The national youth flying programme is about to put out a tender for a small radio-controlled electric airplane that pupils fly by the live picture from its nose. I want us to bid. It would be about 3,000 a year, spread over clubs where volunteers do the repairs. Price carries most of the score, so the works cost, battery included, has to stay under 200 euros. They also want broken pieces sold singly. A volunteer must be able to change any servo or the flight board at a bench without cutting the airframe open, and to load settings over USB without taking the board out.

Their class rules fix the span at 1100 mm, the length at 790 mm or less and the flying mass at 850 g or less. That mass includes a 100 g action camera, carried on top by a 15 mm strap. The clubs already own 14.8 V, 3000 mAh packs (106 x 36 x 35 mm, 280 g, XT60 plug), so we have to fly on those. A few clubs have 185 g packs of the same voltage and would like to use them up. Motor power is 300 W at 14.8 V.

There is no runway. A pupil throws it and it comes down on grass without wheels, so it must still fly at 10 m/s. It also has to stand a 4 g pull-out, because beginners do that. The propeller must stay out of the picture, and out of the way of the hand that throws. The wings have to come off for the car with one small key.

---

**What 850 g and a throw leave me**

Pack and camera take 380 g of the 850 g. Motor, propeller, speed controller, four servos, flight board, radio, video and power plugs come to about 115 g as bought. That leaves some 355 g for airframe and wiring.

In level flight the wing carries 0.85 × 9.81 = 8.3 N, and 33 N in a 4 g pull-out. I size each wing for 19 N at 255 mm from the centre. That is 38 N in all, which leaves about 5 N for the tail's downward push. A flat-bottomed section should reach a lift coefficient of about 1.2. With two panels of 7.7 dm² the stall comes at √(2 × 8.3 / (1.225 × 0.154 × 1.2)) = 8.6 m/s.

A built-up wooden airframe would meet the mass, but its hours of gluing don't fit a 200 euro airplane. I choose expanded polypropylene, moulded from beads. It springs back after a knock, and 3,000 a year spreads the cost of the tools. The foam comes to roughly 3.5 litres, or 157 g at 45 g/L. At 60 g/L it would be 52 g heavier and the airplane would miss its limit, so the bead density is a drawing requirement.

**A propeller away from camera and hand**

A propeller in the nose spoils the picture and takes the grass first. A tailless wing with a rear propeller avoids that, but the thrower's hand then passes close to the disc. I put the motor in a hump behind the wing and run one slim boom below the propeller to the tail. The 6-inch disc ends 81 mm above the belly, where the hand grips, and clears the boom by 17 mm. The price is a thrust line 46 mm above the wing's underside, so the nose drops when power comes on.

The motor is a 2205 of 1850 rpm/V. Its controller is limited to 21 A: 14.8 × 21 = 311 W, and 60 / (2π × 1850) × 21 = 0.11 N m. With some 150 W reaching the air, the disc gives at most about 10 N, against 8.3 N of weight. Motor and controller share an L of 2 mm aluminium, laser-cut and bent once, which needs no mould. It slides into the hump from behind and takes two screws under the canopy.

**Wings that come off**

A one-piece wing would still be 1100 mm long in the car, so each half is a solid moulding that slides over a carbon joiner fixed in the pod. The joiner is 6.35 mm square with a 4.8 mm bore, in spars of 8 mm with a 6.5 mm bore. Between the pod's two plywood cheeks it bends with 19 × 249 = 4,730 N mm. Its section modulus is 28.7 mm³, so the stress is 165 MPa, where pultruded carbon bears 600 MPa or more. The spars' 48.1 mm³ would take the same moment at 98 MPa. One M3 screw holds each wing.

The spar lies open in the underside, so the lower tool forms every pocket and no cover is needed. The ailerons sit inboard, from 132 to 358 mm, almost wholly within the spar's length. The tips, which touch the ground, stay plain foam. This costs some roll power.

**A tail on a 28 mm boom**

A foam boom alone would sag: with a modulus near 10 MPa, 5 N at the tail moves it more than 100 mm. An 8 mm carbon tube along it brings that to about 3 mm. Two plywood formers, at 74.5 mm centres, hold the tube in the pod.

A stabiliser on the boom would lie in the grass, so I set it on top of the fin, 199 mm above the belly. A second 8 mm tube stands in the fin, joined to the first by two gussets. It carries a plywood seat, to which two screws hold the stabiliser, so a broken one is a spare part and not a glue job.

**Four surfaces, one servo**

Foam thin enough to flex as a hinge is thinner than the beads fill, so each surface is its own moulding on 0.06 mm tape. That also makes it a spare. At 40 m/s, faster than I expect it to fly, the air pressure is 980 Pa. With a hinge coefficient of 0.3, an aileron of 224 × 30 mm needs 0.06 N m and the elevator 0.07 N m. A 9 g servo stalls at 0.16 N m. With a 13 mm arm and the horn's hole 20 to 25 mm from the hinge line, a third of stall still gives 0.09 and 0.08 N m. One type of servo and one type of horn therefore serve all four places.

The tail servos go in from outside, through open pockets in the fin, on contact glue that peels. Their sockets are left loose on a folded lead, so they can be drawn out and unplugged.

**Inside the pod**

The fuselage is moulded as two halves, each pulled sideways, because that is how the bays, slots and lead grooves can be formed. Pegs line the halves up. The frames are 2 mm plywood, laser-cut from one sheet thickness, so they need no tools.

The pack lies strapped on a floor in the nose. The flight board stands on a power board on a plywood drawer, which one screw holds. With the canopy off, the drawer slides 116 mm forward and lifts out, and the leads have loops for that stroke. A window in the left flank reaches the USB socket. Air enters beside the camera and through two 6 mm inlets, passes pack and boards, and leaves around the motor.

I balance the airplane 42 mm behind the leading edge, 28 % of the chord. The 280 g pack then has its front 56 mm from the nose. Without the camera, a 185 g pack goes 18 mm forward to its stop and needs about 46 g of lead in a pocket in the nose: (95 × 141 − 185 × 18) / 220. With the camera on, the 280 g pack slides 30 mm aft until it nears the drawer's bearer. That leaves the balance about 4 mm forward, at 25 % of the chord, which is the safe side.

**Order of work**

The backbone, with its formers and fin post, goes into the right half together with floor, wing deck, motor plate and tail leads. The left half closes over them. Tail servos, rudder and stabiliser follow, then the drive and the wings. Drawer and pack go in through the hatch, and the propeller goes on last. The canopy hooks in at the front by a plywood tongue and snaps shut behind on a sprung bolt.

**Check against the brief**

- Span 1100 mm: met. Length 790 mm: met, at 784 mm.
- 850 g with camera: to be tested. I estimate 848 g with the 280 g pack, so 2 g is all the margin. Beads 2 % too dense add 0.02 × 157 = 3 g, and the grip switch named below adds its own mass, so the plywood frames must be lightened before release.
- Packs: the 280 g one is met, as its 36 x 35 mm section goes into a seat 37 mm wide and 36 mm high. The 185 g one needs the lead when it flies without the camera.
- Camera and 15 mm strap: met, with 17 mm notches.
- 300 W at 14.8 V: to be tested. A limit of 20 A would stop 4 W short, at 296 W, so I set it to 21 A, within the motor's 25 A: 14.8 × 21 = 311 W. The limit only allows that current, so a bench run at 14.8 V must show that the propeller draws it. A freshly charged pack at 16.8 V passes 353 W.
- Flying at 10 m/s: to be tested; the stall is calculated at 8.6 m/s.
- 4 g: the carbon holds by calculation. Foam and glue lines are to be tested by loading the wings.
- Picture clear of the propeller: met, since it turns behind both cameras.
- Throwing hand clear of the propeller: not met yet. The disc passes 81 mm above the belly, but nothing guards its sides. The flight board is therefore set to start the motor only 0.5 s after it has felt the throw. It can feel the throw as soon as the arm swings, and a swing over 1 m to 8 m/s takes 2 × 1 / 8 = 0.25 s. That leaves 0.25 s of free flight, so the airplane is some 0.25 × 8 = 2 m from the hand when the motor starts. Thrown level, even without lift, it has by then dropped no more than 9.81 × 0.5² / 2 = 1.2 m. The board can't feel a hand that holds on, so a broken-off throw can start the motor beside it. A switch in the grip that bars this must be added; the model has none yet. The airplane also sinks until the motor starts, so adults must try broken-off throws without the propeller, and then fly that delay, before any pupil throws.
- Wings off with one key: met. The screws take a 2 mm key, after the canopy is off and the aileron leads are unplugged.
- Flight board without cutting, and USB in place: met.
- Servos without cutting: to be tested. All four sit in open pockets, but their glue must let go without tearing the foam.
- Broken pieces sold singly: met for wings, tail surfaces, canopy and drive. The fuselage is glued around its frames and is replaced whole.
- Landing on grass: to be tested.
- 200 euros: not costed. Parts, labour, the pack and each airplane's share of the tools must be added up before we bid. Moulded foam, untooled plywood, standard carbon tube and one servo type serve it.

Two more weak spots stay open. One is the nose-down pull under power: I must work out whether the elevator holds it at 10 m/s, and if not, bend the L to tilt the motor. The other is the rudder's 2.5 mm trailing edge where the other surfaces keep 3 mm, the least that the beads fill. It must be thickened to that.

A third would be a bare main line to the speed controller, which can chafe on plywood and on the aluminium L. Like others of its kind it has no fuse, so a chafed lead could set the foam alight. Both leads to the controller therefore wear a braided polyester sleeve, 0.3 mm thick, along their whole loop. The clubs' packs have their plugs soldered on, so a wrap of the same braid with an open seam comes with each airplane and closes around the pack's two leads. Counted as solid polyester, sleeves and wrap weigh under 3 g, which is in my estimate. They wear too, so a volunteer must look them over whenever the drawer is out.

design.py (build123d, millimetres) builds the pieces and their assembly, and ends with product, the parts list, where each made piece names the folder of its shop programs. Its other words: bodies: what moves as one, the first standing still; joins: how the copies of a body hold; joints: a tree, each at 0 in the pose drawn; after: joints that move first; holds_by: the pair that keeps a setting, or hand, or load; flexible: thin and springy; stops: copies that meet at the end of a range; loops: pins that close a linkage; springs: their two ends; cables: drawn only; order: each copy with the way it comes from, and how far; show: about six seconds of the product at work; comes_out: pulls right out; flexes: a piece that bends as the hinge; in_place: wound, tied or threaded where it sits; carries: the load of its use; yearly: how many are made in a year; spec: the ratings, loads, sizes and flows of such a product; turn: leaves its place by turning; drives: what moves each axis; tools: tool points with their payload; balances: it walks, flies, swims or balances. Part 1 of 3:

FILE: design.py
"""A 1100 mm foam FPV pusher. x runs to the left wing tip, y aft from the nose, z up from the belly."""
import functools
import math
from bisect import bisect
from collections import namedtuple
from itertools import accumulate

from build123d import *


DRAFT, SEAT_DRAFT = 1.5, 1  # degrees, on the foam mouldings and on the canopy's seat
FOAM_DENSITY = 0.045  # g/cm3: all foam is expanded polypropylene, and each tool is charged to this
PLY = 2.0
GLUE = 0.05  # bond line
SLOT_PLAY = 0.25  # what a laser-cut hole is larger than what is glued into it

# Pod and boom. Each frame leans from its keel point to its crown point.
POD = [  # keel y, z; crown y, z; half beam and its height; half shoulder and its height; waist between them
    (0, 30, 0, 50, 10, 39, 10, 41, 0),
    (4, 24, 4, 56, 16, 39, 16, 42, 0),
    (12, 17, 12, 65, 23, 40, 23, 44, 0),
    (30, 9, 30, 82, 31, 42, 31, 49, 0),
    (58, 3, 58, 101, 37, 45, 36, 58, 0),
    (100, 0, 102, 123, 39, 47, 36, 79, 0),
    (150, 0, 165, 146, 39, 49, 32, 107, 0),
    (200, 2, 240, 164, 37, 52, 29, 132, 0),
    (238, 6, 300, 174, 35, 54, 25, 147, 0),
    (266, 9, 345, 177, 33, 54, 23, 150, 1),
    (286, 12, 388, 177, 32, 54, 21, 152, 4),
    (300, 14, 398, 160, 31, 54, 21, 143, 5),
    (318, 16, 391, 136, 29, 54, 17, 120, 1),
    (338, 19, 379, 111, 27, 52, 18, 94, 0),
    (362, 23, 380, 83, 25, 49, 21, 63, 0),
    (392, 27, 397, 63.3, 21.5, 45, 20.5, 48, 0),
    (450, 35, 451, 66, 16.5, 49.5, 16.5, 52, 0),
    (560, 41, 560, 68, 14.2, 53, 14.2, 55.5, 0),
    (660, 43, 660, 70, 14, 55, 14, 57.5, 0),
    (722, 43.5, 722, 74, 12, 57, 12, 59.5, 0),
    (738, 45, 738, 72, 9, 57, 9, 59.5, 0),
    (744, 52, 744, 63, 4, 57, 4, 58, 0)]
BAY = [  # the room in the pod
    (33, 28, 33, 62, 12, 44, 12, 46, 0),
    (38, 16, 38, 77, 24, 43, 24, 49, 0),
    (58, 10, 58, 93, 30, 45, 29, 57, 0),
    (100, 7, 100, 120, 32, 47, 29, 85, 0),
    (165, 7, 165, 135, 32, 49, 26, 112, 0),
    (205, 10, 205, 140, 25, 50, 24, 116, 0),
    (284, 19, 284, 135, 24, 52, 21, 112, 0),
    (304, 22, 304, 133, 23, 52, 13.5, 112, 0),
    (325, 25, 325, 131, 22, 53, 13, 112, 0),
    (355, 30, 355, 130, 19, 52, 11, 112, 0),
    (368, 38, 368, 112, 9, 52, 6, 98, 0)]
CANOPY_ROOM = [
    (80, 50, 80, 100, 24, 68, 22, 80, 0),
    (100, 50, 100, 116, 32, 68, 30, 84, 0),
    (135, 50, 135, 124, 32, 68, 29, 98, 0),
    (167, 50, 167, 133, 32, 70, 27, 108, 0),
    (200, 60, 200, 150, 29, 80, 24, 125, 0),
    (240, 80, 240, 156, 27, 100, 23, 135, 0),
    (296, 90, 296, 157, 23, 110, 19, 144, 0),
    (336, 90, 336, 158, 21, 110, 17, 146, 0)]
BALLAST_ROOM, BALLAST_HALF = [(18, 54), (42, 54), (42, 78), (18, 63)], 14  # takes 70 g of lead, for the lightest packs
HUMP_END = [(378, 181), (395, 118), (420, 118), (420, 181)]
SKID, SKID_HALF = [(708, 47), (712, 41, 2), (732, 42, 3), (737, 50)], 4
LENS_Z, LENS_HOLE, LENS_LIP = 40, 16, 1
AIR_GROOVE = (8, 3.5)  # high and deep, on each side of the camera
INLET_Y, INLET_Z, INLET_D = 55, 56, 6
SCOOP_FROM, SCOOP_TO, SCOOP_R = (33.6, 41), (36.8, 55), 4.5  # x, y of its axis
USB_WINDOW = (251, 277, 62, 76)
FLANK_SLIT, SLIT_W, SLIT_FLOOR = [(224, 64), (296, 72)], 1.6, (34, 30.5)  # through the window; the x of its floor at both ends
PEGS, PEG_D, PEG_H = [(24, 21), (375, 126), (373.5, 84), (738, 184)], 6, 4

# Fin: z, leading edge y, half thickness. Its rear part is a flat wedge that ends on a swept trailing edge.
FIN = [(58, 562, 13), (67, 592, 12.6), (75, 605, 12.2), (87, 615, 12), (110, 628, 12), (140, 644, 12), (174, 662, 11.5)]
FIN_EDGE_Y, FIN_EDGE_Z, FIN_SWEEP, FIN_EDGE_HALF = 736, 80, 0.25, 1.2
FIN_WEDGE, FIN_WEDGE_HALF, FIN_BLEND = 36, 7.2, 8
CAP = [(170, 656.5, 13.5), (199, 676, 13)]
CAP_OVERHANG, CAP_WEDGE_HALF = 2, 10.5
CAP_EDGE_HALF = 2.8  # each half needs this much to fill
BLISTER_AT, BLISTER_R, BLISTER_HALF = (3.5, 703, 182), 12, 26  # a spindle in the cap's right side, over the elevator servo's foot
RUDDER_CHORD, RUDDER_Z, RUDDER_END_GAP = 25, (79, 169.5), 1.5

# Wing: a flat-bottomed section, as share of the chord and height over the underside.
WING_ROOT, WING_LE, WING_TE, WING_Z = 18, 208, 360, 111
WING_EDGE = 3  # trailing edges, the least that the beads fill
AIRFOIL = [(0.74, 10.6), (0.55, 15.5), (0.35, 18), (0.2, 17.2), (0.1, 14.3), (0.035, 10.2), (0.005, 6.7), (0, 4.8), (0.008, 2.6), (0.035, 0.8), (0.1, 0)]
WING = [  # leading edge x, y; trailing edge x, y; underside z; share of the root's thickness
    (WING_ROOT, WING_LE, WING_ROOT, WING_TE, WING_Z, 1),
    (368, WING_LE, 368, WING_TE, WING_Z, 1),
    (505, 218, 528, 353, 114, 0.85)]
WING_TIP = [WING[-1], (515, 220, 540, 352, 114.4, 0.78), (522, 224, 547, 350, 115.2, 0.6), (526, 231, 549.5, 346, 116.3, 0.36), (528, 239, 550, 341, 117.2, 0.16)]
AILERON_X, AILERON_Y, AILERON_END_GAP = (132, 358), 330, 1
SPAR, SPAR_BORE, SPAR_Y, SPAR_END = 8, 6.5, 253, 345
JOINER, JOINER_BORE, JOINER_LENGTH = 6.35, 4.8, 240  # 1/4 inch, a sliding fit in the spars
LEAD_GROOVE = 3.5
TAB_X, TAB_Y, WING_SCREW = (1.5, 62), (224, 244), (8.5, 234)
WING_SOCKET = (12, 269, 116)  # the aileron's plug, beside the wing root

# Stabiliser: leading edge x, y; x at the hinge; top z; underside z.
STAB_TOP, STAB_Z, STAB_NOSE_Z, STAB_HEEL_Y, ELEVATOR_Y, ELEVATOR_T = 207.5, 199, 204, 742, 752, 6
STAB = [(0, 681, 0, STAB_TOP, STAB_Z), (14, 683, 14, STAB_TOP, STAB_Z), (135, 699, 143, STAB_TOP, 201),
        (141, 702, 147, 207.1, 201.3), (144, 707, 149, 206.4, 201.8), (146, 714, 150, 205.5, 202.5)]
ELEVATOR_PLAN = [(150, 0), (152, 24, 3), (0, 31.5)]  # half outline from the hinge line
STAB_SCREWS, TAIL_SPACER = (700, 728), (7, 6)  # y of the screws; diameter and length of the spacers under their heads
STAB_PLATE_W, STAB_PLATE_END = 20, 7  # its ends lie this far beyond the screws
TAIL_SPAR, TAIL_SPAR_BORE, STAB_SPAR_LENGTH, ELEVATOR_SPAR_LENGTH, ELEVATOR_SPAR_Y = 3, 2, 250, 280, 0.8  # the elevator's is its leading edge

# The fin post stands on the backbone between two gussets; two cheeks on its head carry the stabiliser's seat
POST_Y, POST_LEAN = 614, 28
GUSSET_Y, GUSSET_KNEE, GUSSET_TOP = (596, 634), 62, 76
HEAD_FOOT, HEAD_UNDER, HEAD_SET_BACK = 174, 189.5, 1.5
# The tail leads lie in a groove on each side of the backbone, and climb the fin to a socket under each servo
TAIL_GROOVE, TAIL_GROOVE_DEPTH, TAIL_GROOVE_END, TAIL_LANE = 4, 8.2, (638, 664, 63), 7.1
FIN_LEAD_WAYS = [[(687, 150), (692, 118), (692, 72), (652, 63), (658, 58), (698, 67), (698, 118), (693, 150)], [(646.5, 78), (646.5, 60), (652, 60), (652, 78)]]
# That socket is not glued: it draws out through the servo's pocket on the fold of its lead, and is plugged outside the fin
TAIL_SOCKET, PLUG_ROOM, PLUG_ROOM_FLOOR = (-6, -19), (-27, 13.5), -31  # y and z of the socket, and the ends and floor of its room, from the servo's output
LEAD_FOLD, LEAD_NOTCH = 9.5, 4  # from run to run of a folded lead; the way for lead and plugs under the servo's rear lug

TAPE_W, TAPE_T, HINGE_GAP = 16, 0.06, 0.6  # the tape bends over twice the gap: 5 N mm and 0.9 % of strain at full elevator
AILERON_THROW, ELEVATOR_THROW, RUDDER_THROW = 20, 20, 22

# Canopy
NOSE_FACE, NOSE_LEAN = (75, 75.5), 38
HUMP_FACE, HUMP_LEAN, CANOPY_GAP = (311, 124), 17, 0.4
SEAM = [(178, 76, 10), (196, 115.3, 5)]
SILL_Z, SILL_R, SEAM_EDGE_R, CANOPY_LIFT = 73.5, 8, 2, 170
NOSE_PLATE = [(35.3, 1.5), (33.2, 10), (28.4, 19), (23.3, 24), (16.3, 28), (0, 30.5)]
TONGUE_W, TONGUE_AT, TONGUE_IN, TONGUE_OUT = 20, 13, 13, 11
DECK_AT, DECK_TILT, DECK_W, DECK_STRAIGHT, DECK_LENGTH, DECK_TIP_R = (167, 138.5), 10, 37, 38, 73, 9
STRAP_GROOVE, STRAP_GROOVE_DEPTH, STRAP_NOTCH = (-41, -24), 2.5, 2

# Latch, about the rear edge of its plate's underside
LATCH_AT, LATCH_TILT, LATCH_W, LATCH_L, LATCH_T, LATCH_CROWN = (325.7, 173.8), 5, 20, 27, 1.2, 2.3
BOX_Y, BOX_W, BOX_DEPTH, BOX_WALL, COVER_T = (-25.5, -4), 6.8, 9, 1.2, 1.2
KNOB_L, KNOB_TOP, LATCH_PLAY = 3, 4.3, 0.15
BOLT_W, BOLT_BACK, BOLT_TIP, BOLT_LAND, BOLT_RAMP, BOLT_TRAVEL = 3, -15, 2.9, 0.5, 53, 3.2  # it slides under the whole plate, and its ramp starts ahead of the hump's face
SPRING_D, SPRING_WIRE, SPRING_FREE, SPRING_COILS, SPRING_Z = 3.8, 0.35, 14, 9, -3
SPRING_FITTED = BOLT_BACK - BOX_Y[0] - BOX_WALL
KEEPER_W, KEEPER_T, KEEPER_DEPTH, KEEPER_SLOT, KEEPER_R, KEEPER_LEAD = 15, 3, 13, 4, 0.75, (0.6, 1.3)
KEEPER_LEAN = HUMP_LEAN + LATCH_TILT

# Plywood frame, backbone and drawer
FLOOR_Y, FLOOR_HALF, FLOOR_Z = (64, 180), 24, 15
FORMER_Y, FORMER_HALF, FORMER_Z = 292, 26, (32, 92)
BOOM_FORMER_Y, BOOM_FORMER_HALF, BOOM_FORMER_Z, BOOM_FORMER_SLOT = 366.5, 18, (35, 70), 26
BACKBONE_Z, BACKBONE_END = 51, 690
WING_DECK_Y, WING_DECK_HALF, WING_DECK_MOUTH = (200, 318), 25.5, (19, 222)
CHEEK_X, CHEEK_L, CHEEK_SHOULDER, CHEEK_TOP = 6, 16, 3, 123
ESC_WINDOW = (278, 302, 12)
DRAWER_Y, DRAWER_HALF, DRAWER_Z, DRAWER_TRAVEL = 196, 26.1, 54, 116
RAIL_Y, RAIL_X, RAIL_SIZE, RAIL_SLOT, RAIL_BACK = 213, 22.5, 5, 2.3, 1.2
DRAWER_SCREW, BEARER_W, BEARER_HALF = (4, 203), 14, 29
TEE_BARREL, TEE_HOLE, TEE_LENGTH, TEE_FLANGE, TEE_T, NUT_PAD = 4.2, 4.5, 3.8, 10, 0.8, 12
M3_CLEAR, M3_WIDE, WASHER_T = 3.4, 4, 0.5

# Drive. The motor's face is the 2205 standard: four M3, pairs 16 and 19 apart; M5 propeller shaft.
MOTOR_Y, MOTOR_Z, MOTOR_ROOM_R = 374, 157, 15.5
MOTOR_HOLES = [(r * math.cos(math.radians(a)), r * math.sin(math.radians(a))) for r, a in ((9.5, 45), (8, 135), (9.5, 225), (8, 315))]
MOTOR_VENT_R, MOTOR_VENT_D = 10, 4  # three holes in its base, left open by the bracket
MOTOR_BASE_T, MOTOR_TUBE, MOTOR_BEARINGS, MOTOR_BEARING, MOTOR_HUB_Z, MOTOR_SHAFT_END = 3.2, 9.6, (1.5, 9.5), (3, 8, 3), 21, 37.5
BRACKET_T, BRACKET_W, BRACKET_R, BRACKET_FRONT, BRACKET_Z, BRACKET_CORNER, SHAFT_CLEAR = 2, 26, 2, 297, 140.5, 3, 7
BRACKET_SCREW, WIRE_SLOT = (7.5, 303), (7, 361, 147.5)  # slot width, its end on the long leg, its top on the short one
MOTOR_PLATE_END, MOTOR_PLATE_HALF = 364, 16
DUCT_HALF, DUCT_ROOF = 11, [(370, 168), (340, 168), (328, 156), (303, 156)]
ESC_Y, ESC_SIZE = 317, (20, 40, 7)
PROP_HUB, PROP_ANGLE = (12, 7.5), 20
BLADE = [(3.5, 8, 30, 3), (14, 12, 38, 2.4), (26, 16, 31, 1.9), (40, 15, 22, 1.5), (56, 11, 16, 1.2), (70, 6, 13, 0.8), (76, 2.5, 12, 0.4)]  # radius, chord, angle, thickness

# 9 g servo, about its output on the top of the case; linkage
SERVO_X, SERVO_W, SERVO_H, SERVO_LUG, SERVO_LUG_Z, TOWER_H, SPLINE_D = (-17, 6), 11.8, 17.5, 4.5, (-4.5, -3), 4, 4.6
ARM_R, ARM_T, ARM_TOP = 13, 1.5, 8
AILERON_SERVO, ELEVATOR_SERVO, RUDDER_SERVO, TAIL_SERVO_X = (217, 270, 117), (712, 179.5), (674, 107), 11
ROD_D, ROD_BEND_R, ROD_JOG, ROD_TIP, ROD_TAIL = 1.0, 1.2, 2.2, 4.2, 7
HORN_BASE, HORN_T, HORN_ROOT, HORN_HOLE, HORN_EYE_R, HORN_SPIKE = (16, 14, 1.6), 2, 3.8, (-5, 14), 3, (1.5, 8.5, 2.2)
BACKING_W, BACKING_Y, BACKING_T, BACKING_RIB = 8, (1.2, 20), 1.2, (3.85, 12, 4.4)  # on the elevator; rib from, to and deep
STOPPER_D, STOPPER_H, STOPPER_CROSS, STOPPER_STEM, STOPPER_PLAY = 5, 6, 1.8, 5.2, 0.25

# Electrics. The stack has the flight controllers' 30.5 mm pattern.
STACK_Y, STACK_PITCH, BOARD_T, LOW_SPACER, HIGH_SPACER, CONTROLLER_SIZE = 263, 30.5, 1.6, 3, 5, 36
BOARD_W, BOARD_Y = 39, (-47, 28.5)
XT60_AT, XT60_PITCH, XT60_SIZE = (-10, -31), 7.2, (15.6, 15, 8.2)
HEADER_AT, HEADER_STEP, PIN_PITCH, PLUG_SIZE, PLUG_KEY = (1.2, -36), 3.8, 2.54, (2.6, 7.8, 14), 0.6
SOCKET_SIZE, SOCKET_DEPTH = (4, 10.4, 17), 8  # the shrouded end of a JR extension lead
HARNESS_AT, ESC_SOCKET_Y, HARNESS_SOCKET, VIDEO_SOCKETS = (9.5, -24), 23.2, (4, -15.8), ((-5.5, -15.8, 0), (-15.8, -4, 90))
# It balances 42 mm behind the leading edge with the pack as drawn. A lighter pack goes forward to the stop; with a camera on the deck it is slid aft.
BATTERY_STOP, BATTERY_Y, BATTERY_SIZE, STRAP_Y, STRAP_W, STRAP_T = 38, 56, (36, 106, 35), 116, 20, 1
CAMERA_Y, CAMERA_SIZE, LENS_D, LENS_FRONT = 16, (19, 12, 19), 14, 3
VTX_AT, VTX_SIZE = (-33, 88, 46), (20, 26, 5)
# Both antennas stand upright and radiate through the foam: the video's above the wing, the receiver's on the left wall.
ANTENNA_Y, ANTENNA_FOOT, ANTENNA_STEM, ANTENNA_HEAD, ANTENNA_EAR = 218, (4, 4), 22, (16, 13), 6
RECEIVER_AT, RECEIVER_SIZE, RECEIVER_WIRE = (27, 203, 70), (11, 14, 2.5), 31
POWER_LEAD_D, SLEEVE_T = 2.4, 0.3  # the leads to the speed controller, and the braided polyester sleeve on each

STACK_HOLES = [(a * STACK_PITCH / 2, b * STACK_PITCH / 2) for a in (-1, 1) for b in (-1, 1)]
BOARD_Z = DRAWER_Z + PLY + LOW_SPACER
BOARD_TOP = BOARD_Z + BOARD_T
CONTROLLER_Z = BOARD_TOP + HIGH_SPACER
HEADERS = [(HEADER_AT[0] + k * HEADER_STEP, HEADER_AT[1]) for k in range(5)]
SPAR_Z = WING_Z + SPAR / 2
BEARER_Z = DRAWER_Z - 2 * PLY
RAIL_Z = DRAWER_Z + RAIL_SLOT / 2  # its floor is level with the pad under the drawer's screw
BACKBONE_TOP, SEAT_Z = BACKBONE_Z + SPAR / 2, STAB_Z - PLY
STAB_SPAR_Y, STAB_SPAR_Z = sum(STAB_SCREWS) / 2, STAB_Z + PLY + TAIL_SPAR / 2
STAB_PLATE_Y = (STAB_SCREWS[0] - STAB_PLATE_END, STAB_SCREWS[1] + STAB_PLATE_END)
ON_FLOOR = (Align.CENTER, Align.CENTER, Align.MIN)
FROM_FRONT = (Align.CENTER, Align.MIN, Align.MIN)


def sin(degrees):
    return math.sin(math.radians(degrees))


def cos(degrees):
    return math.cos(math.radians(degrees))


def tan(degrees):
    return math.tan(math.radians(degrees))


def fin_edge(z):
    return FIN_EDGE_Y + FIN_SWEEP * (z - FIN_EDGE_Z)


def nose_face(z, off=0.0):
    """The point y, z of the nose's sloping face, or of a plane off behind it."""
    return NOSE_FACE[0] - (z - NOSE_FACE[1]) * tan(NOSE_LEAN) + off / cos(NOSE_LEAN), z


def hump_face(z, off=0.0):
    return HUMP_FACE[0] + (z - HUMP_FACE[1]) * tan(HUMP_LEAN) + off / cos(HUMP_LEAN), z


def keeper_face(z, off=0.0):
    """The point y, z of the hump's face, or of a plane off behind it, in the latch's plane."""
    return (hump_face(LATCH_AT[1])[0] - LATCH_AT[0]) * cos(HUMP_LEAN) / cos(KEEPER_LEAN) + z * tan(KEEPER_LEAN) + off / cos(KEEPER_LEAN), z


def post_line(z, off=0.0):
    """The point y, z of the fin post's axis, or of a line off behind it."""
    return POST_Y + (z - BACKBONE_TOP) * tan(POST_LEAN) + off / cos(POST_LEAN), z


POST_LENGTH = round((SEAT_Z - BACKBONE_TOP) / cos(POST_LEAN) + SPAR * tan(POST_LEAN))
GUSSET = [(GUSSET_Y[0], BACKBONE_TOP - SPAR + 0.5), (GUSSET_Y[1], BACKBONE_TOP - SPAR + 0.5), (GUSSET_Y[1], BACKBONE_TOP), post_line(GUSSET_TOP, SPAR / 2),
          post_line(GUSSET_TOP, -SPAR / 2), post_line(GUSSET_KNEE, -SPAR / 2), (GUSSET_Y[0], BACKBONE_TOP)]
HEAD = [post_line(HEAD_FOOT, HEAD_SET_BACK - SPAR / 2), post_line(HEAD_FOOT, SPAR / 2), post_line(HEAD_UNDER, SPAR / 2), (STAB_PLATE_Y[1], HEAD_UNDER),
        (STAB_PLATE_Y[1], SEAT_Z), post_line(SEAT_Z, HEAD_SET_BACK - SPAR / 2)]
LIFT = Vector(0, sin(HUMP_LEAN), cos(HUMP_LEAN))  # the way the canopy comes off
NOSE_PLANE = Plane((0, *NOSE_FACE), x_dir=(-1, 0, 0), z_dir=(0, cos(NOSE_LEAN), sin(NOSE_LEAN)))
HUMP_PLANE = Plane((0, *HUMP_FACE), x_dir=(1, 0, 0), z_dir=(0, -cos(HUMP_LEAN), sin(HUMP_LEAN)))
TONGUE_PLANE = Plane(NOSE_PLANE.from_local_coords((0, TONGUE_AT, PLY / 2)), x_dir=(1, 0, 0), z_dir=HUMP_PLANE.z_dir).offset(-PLY / 2)
DECK_PLANE = Plane(Location((0, *DECK_AT), (DECK_TILT, 0, 0)))
LATCH_PLANE = Plane(Location((0, *LATCH_AT), (LATCH_TILT, 0, 0)))
MOTOR_PLANE = Plane((0, MOTOR_Y, MOTOR_Z), x_dir=(-1, 0, 0), z_dir=(0, 1, 0))
POST_PLANE = Plane((0, POST_Y, BACKBONE_TOP), x_dir=(1, 0, 0), z_dir=(0, sin(POST_LEAN), cos(POST_LEAN)))

# A control surface lies in its hinge plane: x along the hinge, y aft, z out of the taped face.
Flap = namedtuple("Flap", "chord thick edge bevel")  # thickness at the hinge line and at the edge; angle of the hinge's V
WING_SLOPE = math.degrees(math.atan((AIRFOIL[0][1] - WING_EDGE) / ((1 - AIRFOIL[0][0]) * (WING_TE - WING_LE))))
AILERON_H = WING_EDGE + (WING_TE - AILERON_Y) * tan(WING_SLOPE)
AILERON = Flap((WING_TE - AILERON_Y) / cos(WING_SLOPE), AILERON_H / cos(WING_SLOPE), WING_EDGE / cos(WING_SLOPE), 28)
ELEVATOR = Flap(ELEVATOR_PLAN[-1][1], ELEVATOR_T, WING_EDGE, 28)
FIN_SLOPE = (FIN_WEDGE_HALF - FIN_EDGE_HALF) / FIN_WEDGE
FIN_ANGLE = math.degrees(math.atan(FIN_SLOPE * math.hypot(1, FIN_SWEEP)))
RUDDER_HALF = FIN_EDGE_HALF + RUDDER_CHORD * FIN_SLOPE
RUDDER = Flap(RUDDER_CHORD * FIN_SLOPE / sin(FIN_ANGLE), *(h / sin(FIN_ANGLE) * tan(2 * FIN_ANGLE) for h in (RUDDER_HALF, FIN_EDGE_HALF)), 38)
RUDDER_MID = sum(RUDDER_Z) / 2
RUDDER_LENGTH = (RUDDER_Z[1] - RUDDER_Z[0]) * math.hypot(1, FIN_SWEEP)
AILERON_LENGTH = AILERON_X[1] - AILERON_X[0] - 2 * AILERON_END_GAP
RUDDER_HINGE = Plane((RUDDER_HALF, fin_edge(RUDDER_MID) - RUDDER_CHORD, RUDDER_MID), x_dir=(0, -FIN_SWEEP, -1), z_dir=(1, FIN_SLOPE, -FIN_SLOPE * FIN_SWEEP))
ELEVATOR_HINGE = Plane((0, ELEVATOR_Y, STAB_TOP), x_dir=(1, 0, 0), z_dir=(0, 0, 1))


def aileron_hinge(side):
    return Plane((side * sum(AILERON_X) / 2, AILERON_Y, WING_Z + AILERON_H), x_dir=(1, 0, 0), z_dir=(0, sin(WING_SLOPE), cos(WING_SLOPE)))


def flap_heel(flap):
    """Where the V of the hinge meets the untaped face, and that face's slope."""
    slope = (flap.thick - flap.edge) / flap.chord
    depth = (flap.thick - slope * HINGE_GAP) / (1 + slope * tan(flap.bevel))
    return HINGE_GAP + depth * tan(flap.bevel), -depth, slope


def horn_seat(flap, station):
    """The plane of a horn's base on its surface: y aft, z out of the foam."""
    y, z, slope = flap_heel(flap)
    return Plane(Vector(station, y, z) + Vector(0, 1, slope).normalized() * 0.5, x_dir=(-1, 0, 0), z_dir=(0, slope, -1))


Linkage = namedtuple("Linkage", "name hinge flap throw station servo arm horn rod stopper eye pin reach")


def linkage(name, hinge, flap, throw, servo, arm_way, stopper_way):
    """Places arm, rod, stopper and horn between a servo and its surface. The rod runs square to the hinge."""
    out, stopper_way = servo.z_dir, Vector(stopper_way).normalized()
    arm = Plane(servo.origin, x_dir=arm_way, z_dir=out)
    eye = arm.from_local_coords((ARM_R, 0, ARM_TOP - ARM_T / 2))
    stand_off = HORN_T / 2 + STOPPER_PLAY
    station = (eye + out * ROD_JOG - stopper_way * (stand_off + STOPPER_CROSS) - hinge.origin).dot(hinge.x_dir)
    horn = Plane(hinge.location * horn_seat(flap, station).location)
    pin = horn.from_local_coords((0, *HORN_HOLE))
    span = pin + stopper_way * (stand_off + STOPPER_CROSS) - eye
    normal = span.cross(out).normalized()
    way = span.normalized().rotate(Axis((0, 0, 0), normal), -math.degrees(math.asin(ROD_JOG / span.length)))
    rod, stopper = Plane(eye, x_dir=way, z_dir=normal), Plane(pin + stopper_way * stand_off, x_dir=way, z_dir=stopper_way)
    return Linkage(name, hinge, flap, throw, station, servo, arm, horn, rod, stopper, eye, pin, span.dot(way))


LINKAGES = LEFT, RIGHT, PITCH, YAW = [
    *(linkage(name, aileron_hinge(s), AILERON, AILERON_THROW, Plane((s * AILERON_SERVO[0], *AILERON_SERVO[1:]), x_dir=(0, -1, 0), z_dir=(s, 0, 0)), (0, 0, -1), (s, 0, 0))
      for name, s in (("left aileron", 1), ("right aileron", -1))),
    linkage("elevator", ELEVATOR_HINGE, ELEVATOR, ELEVATOR_THROW, Plane((TAIL_SERVO_X, *ELEVATOR_SERVO), x_dir=(0, 1, 0), z_dir=(1, 0, 0)), (0, 0, 1), (1, 0, 0)),
    linkage("rudder", RUDDER_HINGE, RUDDER, RUDDER_THROW, Plane((-TAIL_SERVO_X, *RUDDER_SERVO), x_dir=(0, 1, 0), z_dir=(-1, 0, 0)), (0, FIN_SWEEP, 1), (0, FIN_SWEEP, 1))]

BACKING_X = PITCH.station - HORN_T / 2 - BACKING_T / 2 - GLUE  # beside the horn's spike


# ---------------------------------------------------------------- lofts and drafted prisms

def evened(rows, count, pace):
    """Rows at even steps, on curves that pass through the given ones and never overshoot them."""
    steps = [pace(a, b) for a, b in zip(rows, rows[1:])]
    rates = [[(v - u) / h for u, v in zip(a, b)] for a, b, h in zip(rows, rows[1:], steps)]
    slopes = [rates[0], *([2 * p * q / (p + q) if p * q > 0 else 0 for p, q in zip(a, b)] for a, b in zip(rates, rates[1:])), rates[-1]]
    out = []
    for i in range(count):
        s, k = i * sum(steps) / (count - 1), 0
        while k < len(steps) - 1 and s > steps[k]:
            s, k = s - steps[k], k + 1
        t, h = s / steps[k], steps[k]
        out.append([(1 + 2 * t) * (1 - t) ** 2 * a + t * (1 - t) ** 2 * h * p + t * t * (3 - 2 * t) * b + t * t * (t - 1) * h * q
                    for a, b, p, q in zip(rows[k], rows[k + 1], slopes[k], slopes[k + 1])])
    return out


def frame(row, whole, keel_n=2.45, crown_n=2.35, spans=14):
    """One frame of a body: a full bilge, a flank and a round crown; the left half, or the whole."""
    keel_y, keel_z, crown_y, crown_z, beam, mid, shoulder, high, waist = row
    lean = (crown_y - keel_y) / (crown_z - keel_z)
    turns = [1.5 * k for k in range(61)]
    flat = [(beam * sin(t) ** (2 / keel_n), mid - (mid - keel_z) * abs(cos(t)) ** (2 / keel_n)) for t in turns]
    flat += [(beam + (shoulder - beam) * t ** 1.6 - waist * sin(180 * t ** 3) ** 2, mid + (high - mid) * t) for t in (k / 30 for k in range(1, 30))]
    flat += [(shoulder * cos(t) ** (2 / crown_n), high + (crown_z - high) * sin(t) ** (2 / crown_n)) for t in turns[:-1]] + [(0, crown_z)]
    fine = [Vector(x, keel_y + lean * (z - keel_z), z) for x, z in flat]
    run = [0, *accumulate((b - a).length for a, b in zip(fine, fine[1:]))]
    spots = [(bisect(run, s := run[-1] * k / spans) - 1, s) for k in range(1, spans)]
    points = [fine[0], *(fine[i] + (fine[i + 1] - fine[i]) * ((s - run[i]) / (run[i + 1] - run[i])) for i, s in spots), fine[-1]]
    ways = [Vector(way, lean * tan(DRAFT), tan(DRAFT)) * (run[-1] / spans) for way in (1, -1)]
    if whole:
        points += [Vector(-p.X, p.Y, p.Z) for p in points[-2::-1]]
        ways[1] = Vector(ways[0].X, -ways[0].Y, -ways[0].Z)
    side = Edge.make_spline(points, ways, parameters=list(range(len(points))), scale=False)
    return Wire([side] if whole else [side, Edge.make_line(fine[-1], fine[0])])


def body(rows, count, whole=False, until=math.inf):
    rows = evened(rows, count, lambda a, b: math.dist(a[:4], b[:4]) ** 0.6)
    return Solid.make_loft([frame(row, whole) for row in rows if row[2] < until])


def outline(points, grow=0.0, seats=()):
    """A closed outline through (u, v) or (u, v, radius), moved outward by grow, but for the sides listed as seats."""
    corners = [Vector(p[0], p[1]) for p in points]
    turn = math.copysign(1, sum(a.cross(b).Z for a, b in zip(corners, corners[1:] + corners[:1])))
    ways = [(b - a).normalized() for a, b in zip(corners, corners[1:] + corners[:1])]
    ends, edges = [], []
    for k, (corner, point) in enumerate(zip(corners, points)):
        a, b = ways[k - 1], ways[k]
        moves = [0 if side % len(points) in seats else grow for side in (k - 1, k)]
        corner += (a * moves[1] - b * moves[0]) * (turn / a.cross(b).Z)
        half, radius = a.get_angle(b) / 2, point[2] if len(point) > 2 else 0
        ends.append((corner - a * radius * tan(half), corner + (b - a).normalized() * radius * (1 / cos(half) - 1), corner + b * radius * tan(half)))
    for k, (start, middle, end) in enumerate(ends):
        edges.append(Edge.make_line(ends[k - 1][2], start))
        if (end - start).length > 1e-6:
            edges.append(Edge.make_three_point_arc(start, middle, end))
    return Wire(edges)


def drafted(points, true_at, wide_at, plane=Plane.YZ, draft=DRAFT, seats=()):
    """A prism along the plane's normal that has the size of points at true_at and widens by the draft toward wide_at."""
    grow = abs(wide_at - true_at) * tan(draft)
    return Solid.make_loft([plane.offset(w) * outline(points, g, seats) for w, g in ((true_at, 0), (wide_at, grow))], ruled=True)


def oblong(u0, u1, v0, v1, radius=0.0, play=0.0):
    return [(u0 - play, v0 - play, radius), (u1 + play, v0 - play, radius), (u1 + play, v1 + play, radius), (u0 - play, v1 + play, radius)]


def seen_from_side(plane, points):
    """Points (y, z) of a tilted plane, as y and z of the airplane."""
    return [tuple(plane.from_local_coords((0, *p)))[1:] for p in points]


def pocket(points, depth, play=0.0):
    """A pocket in a fuselage half, from its joint face."""
    return Solid.make_loft([Plane.YZ.offset(x) * outline(points, play + (depth - x) * tan(DRAFT)) for x in (depth, -1)], ruled=True)


def cone(base, way, d0, d1, length):
    return Solid.make_cone(d0 / 2, d1 / 2, length, Plane(base, z_dir=way))


# ---------------------------------------------------------------- fuselage

def fin_rib(z, nose, half, tail, wedge_half, edge_half, widest):
    chord = tail - nose
    curve = [(0, nose, z), (0.5 * half, nose + 0.04 * chord, z), (0.85 * half, nose + 0.17 * chord, z), (half, nose + widest * chord, z), (wedge_half, tail - FIN_WEDGE, z)]
    corners = [curve[-1], (edge_half, tail, z), (0, tail, z), curve[0]]
    front = Edge.make_spline(curve, [(1, tan(DRAFT), 0), (edge_half - wedge_half, FIN_WEDGE, 0)], parameters=[0, 0.14, 0.36, 0.68, 1])
    return Wire([front, *(Edge.make_line(a, b) for a, b in zip(corners, corners[1:]))])


def canopy_opening():
    """Side view of what canopy and wing take out of the pod."""
    saddle = [(WING_LE - 0.3, SEAM[-1][1]), (WING_LE + 0.6, WING_Z + 1.6), (WING_LE + 5, WING_Z + 0.2), hump_face(WING_Z + 0.2)]
    return [nose_face(125), (*nose_face(SILL_Z), SILL_R), *SEAM, *saddle, hump_face(190), (nose_face(125)[0], 190)]


def fin_body():
    ribs = evened(FIN, 14, lambda a, b: math.dist(a[:2], b[:2]))
    return Solid.make_loft([fin_rib(z, nose, half, fin_edge(z), FIN_WEDGE_HALF, FIN_EDGE_HALF, 0.4) for z, nose, half in ribs])


@functools.cache
def fuselage_skin():
    """The outside that both halves share, drawn on the left."""
    hinge = [(fin_edge(z) - RUDDER_CHORD - HINGE_GAP, z) for z in (RUDDER_Z[0] - RUDDER_END_GAP, RUDDER_Z[1] + RUDDER_END_GAP)]
    crest_y, crest_z = WING_LE + AIRFOIL[0][0] * (WING_TE - WING_LE), WING_Z + AIRFOIL[0][1] + 0.2
    wing_socket = [(303, WING_Z - 0.15), (WING_TE + 0.3, WING_Z - 0.15), (WING_TE + 0.3, WING_Z + WING_EDGE + 0.15), (crest_y, crest_z), (303, crest_z + 3.5)]
    scoop_way = Vector(*SCOOP_TO) - Vector(*SCOOP_FROM)
    with BuildPart() as scoop:
        with BuildSketch(Plane((*SCOOP_FROM, INLET_Z), x_dir=scoop_way, z_dir=(0, 0, 1))):
            with BuildLine():
                Polyline((scoop_way.length, SCOOP_R), (0, 1), (0, 0), (scoop_way.length + SCOOP_R, 0))
                RadiusArc((scoop_way.length, SCOOP_R), (scoop_way.length + SCOOP_R, 0), SCOOP_R)
            make_face()
            mirror(about=Plane.XZ, mode=Mode.REPLACE)
        revolve(axis=Axis((*SCOOP_FROM, INLET_Z), scoop_way))
    with BuildPart() as skin:
        add(body(POD, 56))
        add(fin_body())
        fillet([e for e in skin.edges() if e.center().X > 2 and FIN[0][0] < e.center().Z < RUDDER_Z[0] and FIN[0][1] < e.center().Y < FIN_EDGE_Y], FIN_BLEND)
        add(Solid.make_loft([fin_rib(z, nose, half, fin_edge(z) + CAP_OVERHANG, CAP_WEDGE_HALF, CAP_EDGE_HALF, 0.42) for z, nose, half in CAP]))
        add(drafted(SKID, SKID_HALF, 0, draft=10))
        add(drafted(canopy_opening(), 0, 45, draft=SEAT_DRAFT, seats=(0,)), mode=Mode.SUBTRACT)
        add(drafted(wing_socket, WING_ROOT - 0.1, 45), mode=Mode.SUBTRACT)
        rim = skin.faces().sort_by(SortBy.AREA)[-1].edges().filter_by_position(Axis.X, 2, 45)
        fillet([e for e in rim if e.center().Y < WING_LE - 1 and e.center().Z > SILL_Z - 1 or e.center().Y < LATCH_AT[0] and e.center().Z > HUMP_FACE[1] + 5], SEAM_EDGE_R)
        add(drafted(HUMP_END, -1, 45), mode=Mode.SUBTRACT)
        add(drafted([*hinge, (780, hinge[1][1]), (780, hinge[0][1])], -1, 20), mode=Mode.SUBTRACT)  # room for the rudder
        add(drafted([(ELEVATOR_Y - 5, STAB_Z + 1), (775, STAB_Z - 7), (775, STAB_Z + 1)], -1, 20), mode=Mode.SUBTRACT)  # room for down elevator
        add(scoop.part, mode=Mode.SUBTRACT)
    return skin.part


def servo_outline(y, z, lug=0.0, radius=0.0, play=GLUE):
    return oblong(y + SERVO_X[0] - lug, y + SERVO_X[1] + lug, z - SERVO_W / 2, z + SERVO_W / 2, radius, play)


@functools.cache
def fuselage_outside(side):
    """The skin of one half. A tail servo goes in from this side and seats on its foot and its front lug."""
    with BuildPart() as outside:
        add(fuselage_skin())
        if side > 0:
            ends = [Vector(x, *point) for x, point in zip(SLIT_FLOOR, FLANK_SLIT)]
            run = ends[1] - ends[0]
            floor = Plane(ends[0], x_dir=run, z_dir=run.cross(Vector(0, 0, 1)))
            add(drafted(oblong(0, run.length, -SLIT_W / 2, SLIT_W / 2), 0, 6, floor, draft=6), mode=Mode.SUBTRACT)
        else:
            with BuildSketch(Plane(BLISTER_AT, x_dir=(0, 1, 0), z_dir=(-1, 0, 0))):
                with BuildLine():
                    ThreePointArc((-BLISTER_HALF, 0), (0, BLISTER_R), (BLISTER_HALF, 0))
                    Line((BLISTER_HALF, 0), (-BLISTER_HALF, 0))
                make_face()
            revolve(axis=Axis(BLISTER_AT, (0, -1, 0)), revolution_arc=180)
        add(drafted(servo_outline(*(ELEVATOR_SERVO if side > 0 else RUDDER_SERVO), SERVO_LUG, 1.5, 0.3), TAIL_SERVO_X + SERVO_LUG_Z[0] - GLUE, 16), mode=Mode.SUBTRACT)
    return outside.part


def servo_rooms(y, z, output_side):
    """The case's pocket, and under it the room for the mated plugs and the folds of both leads, which go in through the pocket."""
    half, low, top = SOCKET_SIZE[0] / 2 + GLUE, z + PLUG_ROOM_FLOOR, z + SERVO_W / 2
    front, back = (y + end for end in PLUG_ROOM)
    knee = z + TAIL_SOCKET[1] + SOCKET_SIZE[1] / 2  # from here down, the room's back follows the rudder's sweep
    case = oblong(y + SERVO_X[0], y + SERVO_X[1] + LEAD_NOTCH * output_side, z - SERVO_W / 2, top, play=GLUE)
    return [pocket(case, TAIL_SERVO_X + SERVO_LUG_Z[0] + 0.5 if output_side else SERVO_H - TAIL_SERVO_X + GLUE),
            pocket([(front, low), (back - FIN_SWEEP * (knee - low), low), (back, knee), (back, top), (y, top), (y, z - 5), (front, z - 5)], half)]


@functools.cache
def fuselage_rooms(side):
    """Bays, slots and channels of a half, drawn on the left. Those inside are."""
    rail = (RAIL_Z - RAIL_SIZE / 2, RAIL_Z + RAIL_SIZE / 2)
    groove = (BACKBONE_Z - TAIL_GROOVE / 2, BACKBONE_Z + TAIL_GROOVE / 2)
    camera_half, floor_top, tube_half = CAMERA_SIZE[0] / 2, FLOOR_Z + PLY, SPAR / 2 + GLUE
    keeper = [keeper_face(z, off) for z, off in ((-KEEPER_DEPTH - GLUE, -1), (-KEEPER_DEPTH - GLUE, KEEPER_T + GLUE), (6, KEEPER_T + GLUE), (6, -1))]
    post = [post_line(z, off) for z, off in ((BACKBONE_Z, -tube_half), (BACKBONE_Z, tube_half), (STAB_Z + 1, tube_half), (STAB_Z + 1, -tube_half))]
    head = [*HEAD[:4], (HEAD[4][0], STAB_Z + 1), (HEAD[5][0], STAB_Z + 1), HEAD[5]]
    with BuildPart() as rooms:
        add(Pos(-0.3, 0, 0) * body(BAY, 30))
        add(pocket(BALLAST_ROOM, BALLAST_HALF))
        add(pocket(oblong(BATTERY_STOP - 0.3, FLOOR_Y[0] + 10, floor_top - 0.2, floor_top + BATTERY_SIZE[2] + 1, 1.5), BATTERY_SIZE[0] / 2 + 0.5))
        add(pocket(oblong(CAMERA_Y, 44, LENS_Z - camera_half, LENS_Z + camera_half, play=GLUE), camera_half + GLUE))
        add(pocket(oblong(CAMERA_Y - AIR_GROOVE[1], 42, LENS_Z - AIR_GROOVE[0] / 2, LENS_Z + AIR_GROOVE[0] / 2), camera_half + AIR_GROOVE[1]))
        nose = Plane((0, -1, LENS_Z), x_dir=(-1, 0, 0), z_dir=(0, 1, 0))
        add(Solid.make_cylinder(LENS_HOLE / 2, CAMERA_Y + 3, nose))
        add(Solid.make_cone(LENS_HOLE / 2 + LENS_LIP + 1, LENS_HOLE / 2 - 1, LENS_LIP + 2, nose))
        add(Solid.make_cone(INLET_D / 2 + 0.35, INLET_D / 2 - 0.15, 20, Plane.YZ.shift_origin((0, INLET_Y, INLET_Z)).offset(20)))
        add(drafted(oblong(*FLOOR_Y, FLOOR_Z, FLOOR_Z + PLY, play=GLUE), FLOOR_HALF + GLUE, 12))
        add(drafted(oblong(RAIL_Y - 2, FORMER_Y + 1, *rail, play=GLUE), RAIL_X + RAIL_SIZE + GLUE, 15))
        add(drafted(oblong(175, RAIL_Y - 1, BEARER_Z + 1, rail[1] + 0.6), DRAWER_HALF + 0.5, 15))
        add(drafted(oblong(DRAWER_SCREW[1] - BEARER_W / 2, DRAWER_SCREW[1] + BEARER_W / 2, BEARER_Z, BEARER_Z + PLY, play=GLUE), BEARER_HALF + GLUE, 14))
        add(drafted(oblong(FORMER_Y, FORMER_Y + PLY, *FORMER_Z, play=GLUE), FORMER_HALF + GLUE, -1, draft=0.7))
        add(drafted(oblong(BOOM_FORMER_Y, BOOM_FORMER_Y + PLY, *BOOM_FORMER_Z, play=GLUE), BOOM_FORMER_HALF + GLUE, -1, draft=0.7))
        add(drafted(oblong(*WING_DECK_Y, WING_Z - PLY, WING_Z, play=GLUE), WING_DECK_HALF + GLUE, -1, draft=0.7))
        add(pocket(oblong(340, BACKBONE_END + 0.3, BACKBONE_TOP - SPAR, BACKBONE_TOP, play=GLUE), tube_half))
        add(pocket([(340, groove[0]), (TAIL_GROOVE_END[1], groove[0]), TAIL_GROOVE_END[1:], TAIL_GROOVE_END[::2], (TAIL_GROOVE_END[0], groove[1]), (340, groove[1])], TAIL_GROOVE_DEPTH))
        add([pocket(way, 3) for way in FIN_LEAD_WAYS])
        add(pocket(post, tube_half))
        add([pocket(plate, tube_half + PLY, 2 * GLUE) for plate in (GUSSET, head)])
        add(servo_rooms(*ELEVATOR_SERVO, side > 0) + servo_rooms(*RUDDER_SERVO, side < 0))
        add(pocket(oblong(305, MOTOR_PLATE_END, BRACKET_Z - PLY, BRACKET_Z, play=GLUE), MOTOR_PLATE_HALF + GLUE))
        add(pocket(oblong(304, 400, BRACKET_Z, BRACKET_Z + BRACKET_T, play=0.15), BRACKET_W / 2 + 0.2))
        add(pocket([(DUCT_ROOF[-1][0], BRACKET_Z + 1), (DUCT_ROOF[0][0], BRACKET_Z + 1), *DUCT_ROOF], DUCT_HALF))
        add(pocket(oblong(MOTOR_Y - 7, 401, BRACKET_Z + 0.5, MOTOR_Z), BRACKET_W / 2 + 0.6))
        add(Solid.make_cylinder(MOTOR_ROOM_R, 35, Plane((0, MOTOR_Y - 8, MOTOR_Z), x_dir=(-1, 0, 0), z_dir=(0, 1, 0))))
        add(pocket(seen_from_side(LATCH_PLANE, keeper), KEEPER_W / 2 + GLUE))
        if side > 0:
            (x, y, z), (long, high, _) = RECEIVER_AT, RECEIVER_SIZE
            add(drafted(oblong(*USB_WINDOW, 3), 40, 15))
            add(drafted(oblong(y - long / 2, y + long / 2, z - high / 2, z + high / 2, play=0.4), x + GLUE, 20))
        else:
            add(drafted(oblong(VTX_AT[1], VTX_AT[1] + VTX_SIZE[1], VTX_AT[2] - VTX_SIZE[0] / 2, VTX_AT[2] + VTX_SIZE[0] / 2, play=0.4), GLUE - VTX_AT[0], 20))
            add([cone((-1, y, z), (1, 0, 0), PEG_D + 0.35, PEG_D - 1, PEG_H + 1.4) for y, z in PEGS])
    return rooms.part


def fuselage_pegs():
    return [cone((0, y, z), (-1, 0, 0), PEG_D, PEG_D - 1, PEG_H) for y, z in PEGS]


def make_fuselage_left():
    with BuildPart() as half:
        add(fuselage_outside(1))
        add(fuselage_rooms(1), mode=Mode.SUBTRACT)
        add(fuselage_pegs())
    return half.part


def make_fuselage_right():
    with BuildPart() as half:
        add(fuselage_outside(-1))
        add(fuselage_rooms(-1), mode=Mode.SUBTRACT)
        mirror(about=Plane.YZ, mode=Mode.REPLACE)
    return half.part


# ---------------------------------------------------------------- wing, tail and control surfaces

def wing_rib(nose_x, nose_y, tail_x, tail_y, z, thick):
    at = lambda share, h: Vector(nose_x + (tail_x - nose_x) * share, nose_y + (tail_y - nose_y) * share, z + h * thick + (h >= WING_EDGE) * share * (1 - thick) * WING_EDGE)
    curve, top, heel = [at(*p) for p in AIRFOIL], at(1, WING_EDGE), at(1, 0)
    runs = [0, *accumulate(math.dist((a[0] * (WING_TE - WING_LE), a[1]), (b[0] * (WING_TE - WING_LE), b[1])) for a, b in zip(AIRFOIL, AIRFOIL[1:]))]
    front = Edge.make_spline(curve, [(curve[0] - top).normalized(), (heel - curve[-1]).normalized()], parameters=runs, scale=False)
    return Wire([Edge.make_line(top, curve[0]), front, Edge.make_line(curve[-1], heel), Edge.make_line(heel, top)])


@functools.cache
def wing_skin():
    with BuildPart() as skin:
        add(Solid.make_loft([wing_rib(*row) for row in WING], ruled=True))
        add(Solid.make_loft([wing_rib(*row) for row in WING_TIP]))
    return skin.part

@functools.cache
def wing_pockets():
    """What the lower tool forms: spar channel, lead groove, servo pocket, seat of the tab and room for the aileron."""
    x, y, z = AILERON_SERVO
    under, top, back = WING_Z - 1, z + SERVO_W / 2 + GLUE, SPAR_Y + SPAR / 2
    up = lambda points, ceiling: drafted(points, ceiling, under, Plane.XY)
    hinge = aileron_hinge(1)
    with BuildPart() as pockets:
        add(up(oblong(WING_ROOT - 1, SPAR_END, SPAR_Y - SPAR / 2, back, play=GLUE), WING_Z + SPAR + GLUE))
        add(up(oblong(WING_ROOT - 2, x - 8, back - 1, back + LEAD_GROOVE), WING_Z + LEAD_GROOVE))
        add(up(oblong(x - SERVO_H + 1, x + ARM_TOP + 3, back - 0.5, y - SERVO_X[1] + 0.5), top + 0.3))
        add(up(oblong(x - SERVO_H, x, y - SERVO_X[1], y - SERVO_X[0], play=GLUE), top))
        add(up(oblong(x + SERVO_LUG_Z[0], x + SERVO_LUG_Z[1], y, y - SERVO_X[0] + SERVO_LUG, play=0.5), top + 0.1))
        add(up(oblong(x - 1, x + ARM_TOP + 2.5, y - 9, y + 11, 1.5), top + 0.2))
        add(up(oblong(WING_ROOT - 1, TAB_X[1], *TAB_Y, play=GLUE), WING_Z + PLY + GLUE))
        add(drafted(oblong(-AILERON_LENGTH / 2 - AILERON_END_GAP, AILERON_LENGTH / 2 + AILERON_END_GAP, -HINGE_GAP, 40), 1, -14, hinge, seats=(0,)))
    return pockets.part


def make_wing_left():
    with BuildPart() as wing:
        add(wing_skin())
        add(wing_pockets(), mode=Mode.SUBTRACT)
    return wing.part


def make_wing_right():
    with BuildPart() as wing:
        add(make_wing_left())
        mirror(about=Plane.YZ, mode=Mode.REPLACE)
    return wing.part


def control_surface(flap, plan, station):
    """A wedge with its taped face on z = 0, cut to its plan, with a slot for the horn's spike."""
    heel_y, heel_z, slope = flap_heel(flap)
    slot_y = [horn_seat(flap, station).from_local_coords((0, y, z)) for y in HORN_SPIKE[:2] for z in (0, -HORN_SPIKE[2])]
    with BuildPart() as surface:
        with BuildSketch(Plane.YZ):
            Polygon((HINGE_GAP, 0), (heel_y, heel_z), (flap.chord + 1, slope - flap.edge), (flap.chord + 1, 0), align=None)
        extrude(amount=max(abs(p[0]) for p in plan) + 2, both=True)
        add(drafted(plan, -flap.thick, 1, Plane.XY), mode=Mode.INTERSECT)
        front, back = min(p.Y for p in slot_y) - GLUE, max(p.Y for p in slot_y) + GLUE
        with BuildSketch(Plane.YZ.offset(station)):
            roof = lambda y: slot_y[1].Z + slope * (y - slot_y[1].Y) + GLUE
            Polygon((front - 0.2, -flap.thick), (back + 0.2, -flap.thick), (back, roof(back)), (front, roof(front)), align=None)
        extrude(amount=HORN_T / 2 + GLUE, both=True, mode=Mode.SUBTRACT)
    return surface.part


def make_aileron_left():
    return control_surface(AILERON, oblong(-AILERON_LENGTH / 2, AILERON_LENGTH / 2, -1, AILERON.chord, play=-0.2), LEFT.station)


def make_aileron_right():
    with BuildPart() as aileron:
        add(make_aileron_left())
        mirror(about=Plane.YZ, mode=Mode.REPLACE)
    return aileron.part


def make_elevator():
    with BuildPart() as elevator:
        add(control_surface(ELEVATOR, [*ELEVATOR_PLAN, *((-x, *rest) for x, *rest in ELEVATOR_PLAN[-2::-1])], PITCH.station))
        for cut_out in (oblong(-ELEVATOR_SPAR_LENGTH / 2 - 0.3, ELEVATOR_SPAR_LENGTH / 2 + 0.3, -1, ELEVATOR_SPAR_Y + TAIL_SPAR),
                        oblong(BACKING_X - BACKING_T / 2, BACKING_X + BACKING_T / 2, *BACKING_RIB[:2], play=0.2)):
            add(drafted(cut_out, 1, -ELEVATOR_T - 1, Plane.XY, SEAT_DRAFT), mode=Mode.SUBTRACT)
    return elevator.part


def make_rudder():
    half, chord = RUDDER_LENGTH / 2 - 0.2, RUDDER.chord - 0.3
    return control_surface(RUDDER, [(-half, 0), (half, 0), (half - chord * FIN_SWEEP, chord), (-half - chord * FIN_SWEEP, chord)], YAW.station)


def stab_rib(nose_x, nose_y, tail_x, top, under):
    tail_y = ELEVATOR_Y - HINGE_GAP
    at = lambda y, z: Vector(nose_x + (tail_x - nose_x) * (y - nose_y) / (tail_y - nose_y), y, z)
    blend = lambda z, share: STAB_NOSE_Z + (z - STAB_NOSE_Z) * share
    curve = [at(nose_y + 22, top), at(nose_y + 6, blend(top, 0.75)), at(nose_y, STAB_NOSE_Z), at(nose_y + 6, blend(under, 0.75)), at(nose_y + 22, under)]
    corners = [curve[-1], at(STAB_HEEL_Y, under), at(tail_y, max(under + 0.2, STAB_TOP - ELEVATOR_T)), at(tail_y, top), curve[0]]
    aft = (at(tail_y, top) - curve[0]).normalized()
    return Wire([Edge.make_spline(curve, [-aft, aft], parameters=[0, 16, 24, 32, 48], scale=False), *(Edge.make_line(a, b) for a, b in zip(corners, corners[1:]))])


@functools.cache
def stab_skin():
    right = [(-nose_x, nose_y, -tail_x, top, under) for nose_x, nose_y, tail_x, top, under in STAB[:0:-1]]
    return Solid.make_loft([stab_rib(*row) for row in right + STAB], ruled=True)


@functools.cache
def stab_pockets():
    with BuildPart() as pockets:
        add(drafted(oblong(-STAB_SPAR_LENGTH / 2, STAB_SPAR_LENGTH / 2, STAB_SPAR_Y - TAIL_SPAR / 2, STAB_SPAR_Y + TAIL_SPAR / 2, play=GLUE), STAB_SPAR_Z + TAIL_SPAR / 2 + GLUE, STAB_Z - 1, Plane.XY))
        add(drafted(oblong(-STAB_PLATE_W / 2, STAB_PLATE_W / 2, *STAB_PLATE_Y, 3, 0.15), STAB_Z + PLY + GLUE, STAB_Z - 1, Plane.XY))
        add([cone((0, y, STAB_Z), (0, 0, 1), TAIL_SPACER[0] + 0.35, TAIL_SPACER[0] + GLUE, STAB_TOP - STAB_Z + 1) for y in STAB_SCREWS])
    return pockets.part


def make_stabiliser():
    with BuildPart() as stab:
        add(stab_skin())
        add(stab_pockets(), mode=Mode.SUBTRACT)
    return stab.part


def make_backing_plate():
    """Lies on the hinge tape; its rib goes through, and is cemented to the horn's spike and to the carbon leading edge."""
    with BuildPart() as plate:
        with BuildSketch(), Locations((0, sum(BACKING_Y) / 2)):
            RectangleRounded(BACKING_W, BACKING_Y[1] - BACKING_Y[0], 1.5)
        extrude(amount=BACKING_T, taper=2)
        add(drafted(oblong(-BACKING_T / 2, BACKING_T / 2, *BACKING_RIB[:2], play=-0.03), -BACKING_RIB[2], 0, Plane.XY, 0.6))
    return plate.part


def make_horn():
    """The blade thickens toward its base, against a knock from the side."""
    width, length, thick = HORN_BASE
    neck, top = HORN_HOLE[1] - HORN_EYE_R - 0.2, HORN_HOLE[1] + HORN_EYE_R + 1
    with BuildPart() as horn:
        with BuildSketch(Plane.YZ):
            Polygon((0.5, thick / 2), (length - 1, thick / 2), (HORN_HOLE[0] + HORN_EYE_R * cos(40), HORN_HOLE[1] + HORN_EYE_R * sin(40)),
                    (HORN_HOLE[0] - HORN_EYE_R * cos(10), HORN_HOLE[1] - HORN_EYE_R * sin(10)), align=None)
            with Locations(HORN_HOLE):
                Circle(HORN_EYE_R)
                Circle(1.1, mode=Mode.SUBTRACT)
        extrude(amount=HORN_ROOT, both=True)
        with BuildSketch(Plane.XZ):
            Polygon((0, 0), (HORN_ROOT / 2, 0), (HORN_ROOT / 2, thick), (HORN_T / 2, neck), (HORN_T / 2, top), (0, top), align=None)
            mirror(about=Plane.YZ)
        extrude(amount=length, both=True, mode=Mode.INTERSECT)
        with BuildSketch(Plane.YZ):
            Rectangle(length, thick, align=Align.MIN)
        extrude(amount=width / 2, both=True, taper=0.6)
        with Locations((0, HORN_SPIKE[0], -HORN_SPIKE[2])):
            Box(HORN_T, HORN_SPIKE[1] - HORN_SPIKE[0], HORN_SPIKE[2] + thick / 2, align=FROM_FRONT)
    return horn.part


def pushrod(reach):
    """Wire with a Z-bend, about the middle of the leg that lies in the servo arm."""
    with BuildPart() as rod:
        with BuildLine() as path:
            FilletPolyline((-ROD_TIP, -ROD_JOG), (0, -ROD_JOG), (0, ROD_JOG), (round(reach + ROD_TAIL), ROD_JOG), radius=ROD_BEND_R)
        with BuildSketch(Plane((-ROD_TIP, -ROD_JOG, 0), z_dir=(1, 0, 0))):
            Circle(ROD_D / 2)
        sweep(path=path.wire())
    return rod.part


def make_fin_post():
    """Mitred at both ends, to sit on the backbone and under the seat."""
    with BuildPart() as post:
        add(POST_PLANE.offset(-SPAR).location * carbon_tube(SPAR, SPAR_BORE, POST_LENGTH + 2 * SPAR))
        split(bisect_by=Plane.XY.offset(BACKBONE_TOP), keep=Keep.TOP)
        split(bisect_by=Plane.XY.offset(SEAT_Z), keep=Keep.BOTTOM)
    return post.part


def make_elevator_hinge():
    with BuildPart() as tape:
        add(hinge_tape(ELEVATOR_TAPE))
        with Locations((BACKING_X, BACKING_RIB[0] - 0.2, 0)):  # slit for the backing plate's rib
            Box(BACKING_T + 0.4, TAPE_W / 2, TAPE_T, align=FROM_FRONT, mode=Mode.SUBTRACT)
    return tape.part


def make_aileron_rod():
    return pushrod(LEFT.reach)


def make_tail_rod():
    return pushrod(max(PITCH.reach, YAW.reach))


# ---------------------------------------------------------------- canopy and latch

def deck_outline(inset=0.0):
    half, tip = DECK_W / 2 - inset, DECK_TIP_R - inset
    shoulder = (tip * cos(25), -DECK_LENGTH + DECK_TIP_R - tip * sin(25))
    with BuildSketch() as deck:
        with BuildLine():
            Polyline((0, -0.2), (half, -0.2), (half, -DECK_STRAIGHT))
            TangentArc((half, -DECK_STRAIGHT), shoulder, tangent=(0, -1))
            RadiusArc(shoulder, (0, -DECK_LENGTH + inset), tip)
            mirror(about=Plane.YZ)
        make_face()
    return deck.sketch


@functools.cache
def canopy_space():
    """All that lies above the canopy's seat: the nose plate, the sills, the wing and the hump's face."""
    front = [nose_face(210, PLY + 2 * GLUE), (*nose_face(SILL_Z, PLY + 2 * GLUE), SILL_R / 2)]
    over_wing = [(WING_LE - 0.7, SEAM[-1][1]), (WING_LE + 0.8, WING_Z + 9), hump_face(WING_Z + 9, -CANOPY_GAP), hump_face(210, -CANOPY_GAP)]
    with BuildPart() as space:
        add(Solid.make_loft([Plane.YZ.offset(x) * outline([*front, *SEAM, *over_wing], abs(x) * tan(SEAT_DRAFT) - GLUE, seats=(0, 4, 5, 6)) for x in (-60, 0, 60)], ruled=True))
        add(Solid.make_loft([wing_rib(x, WING_LE, x, WING_TE, WING_Z + 0.2, 1) for x in (-65, 65)], ruled=True), mode=Mode.SUBTRACT)
    return space.part
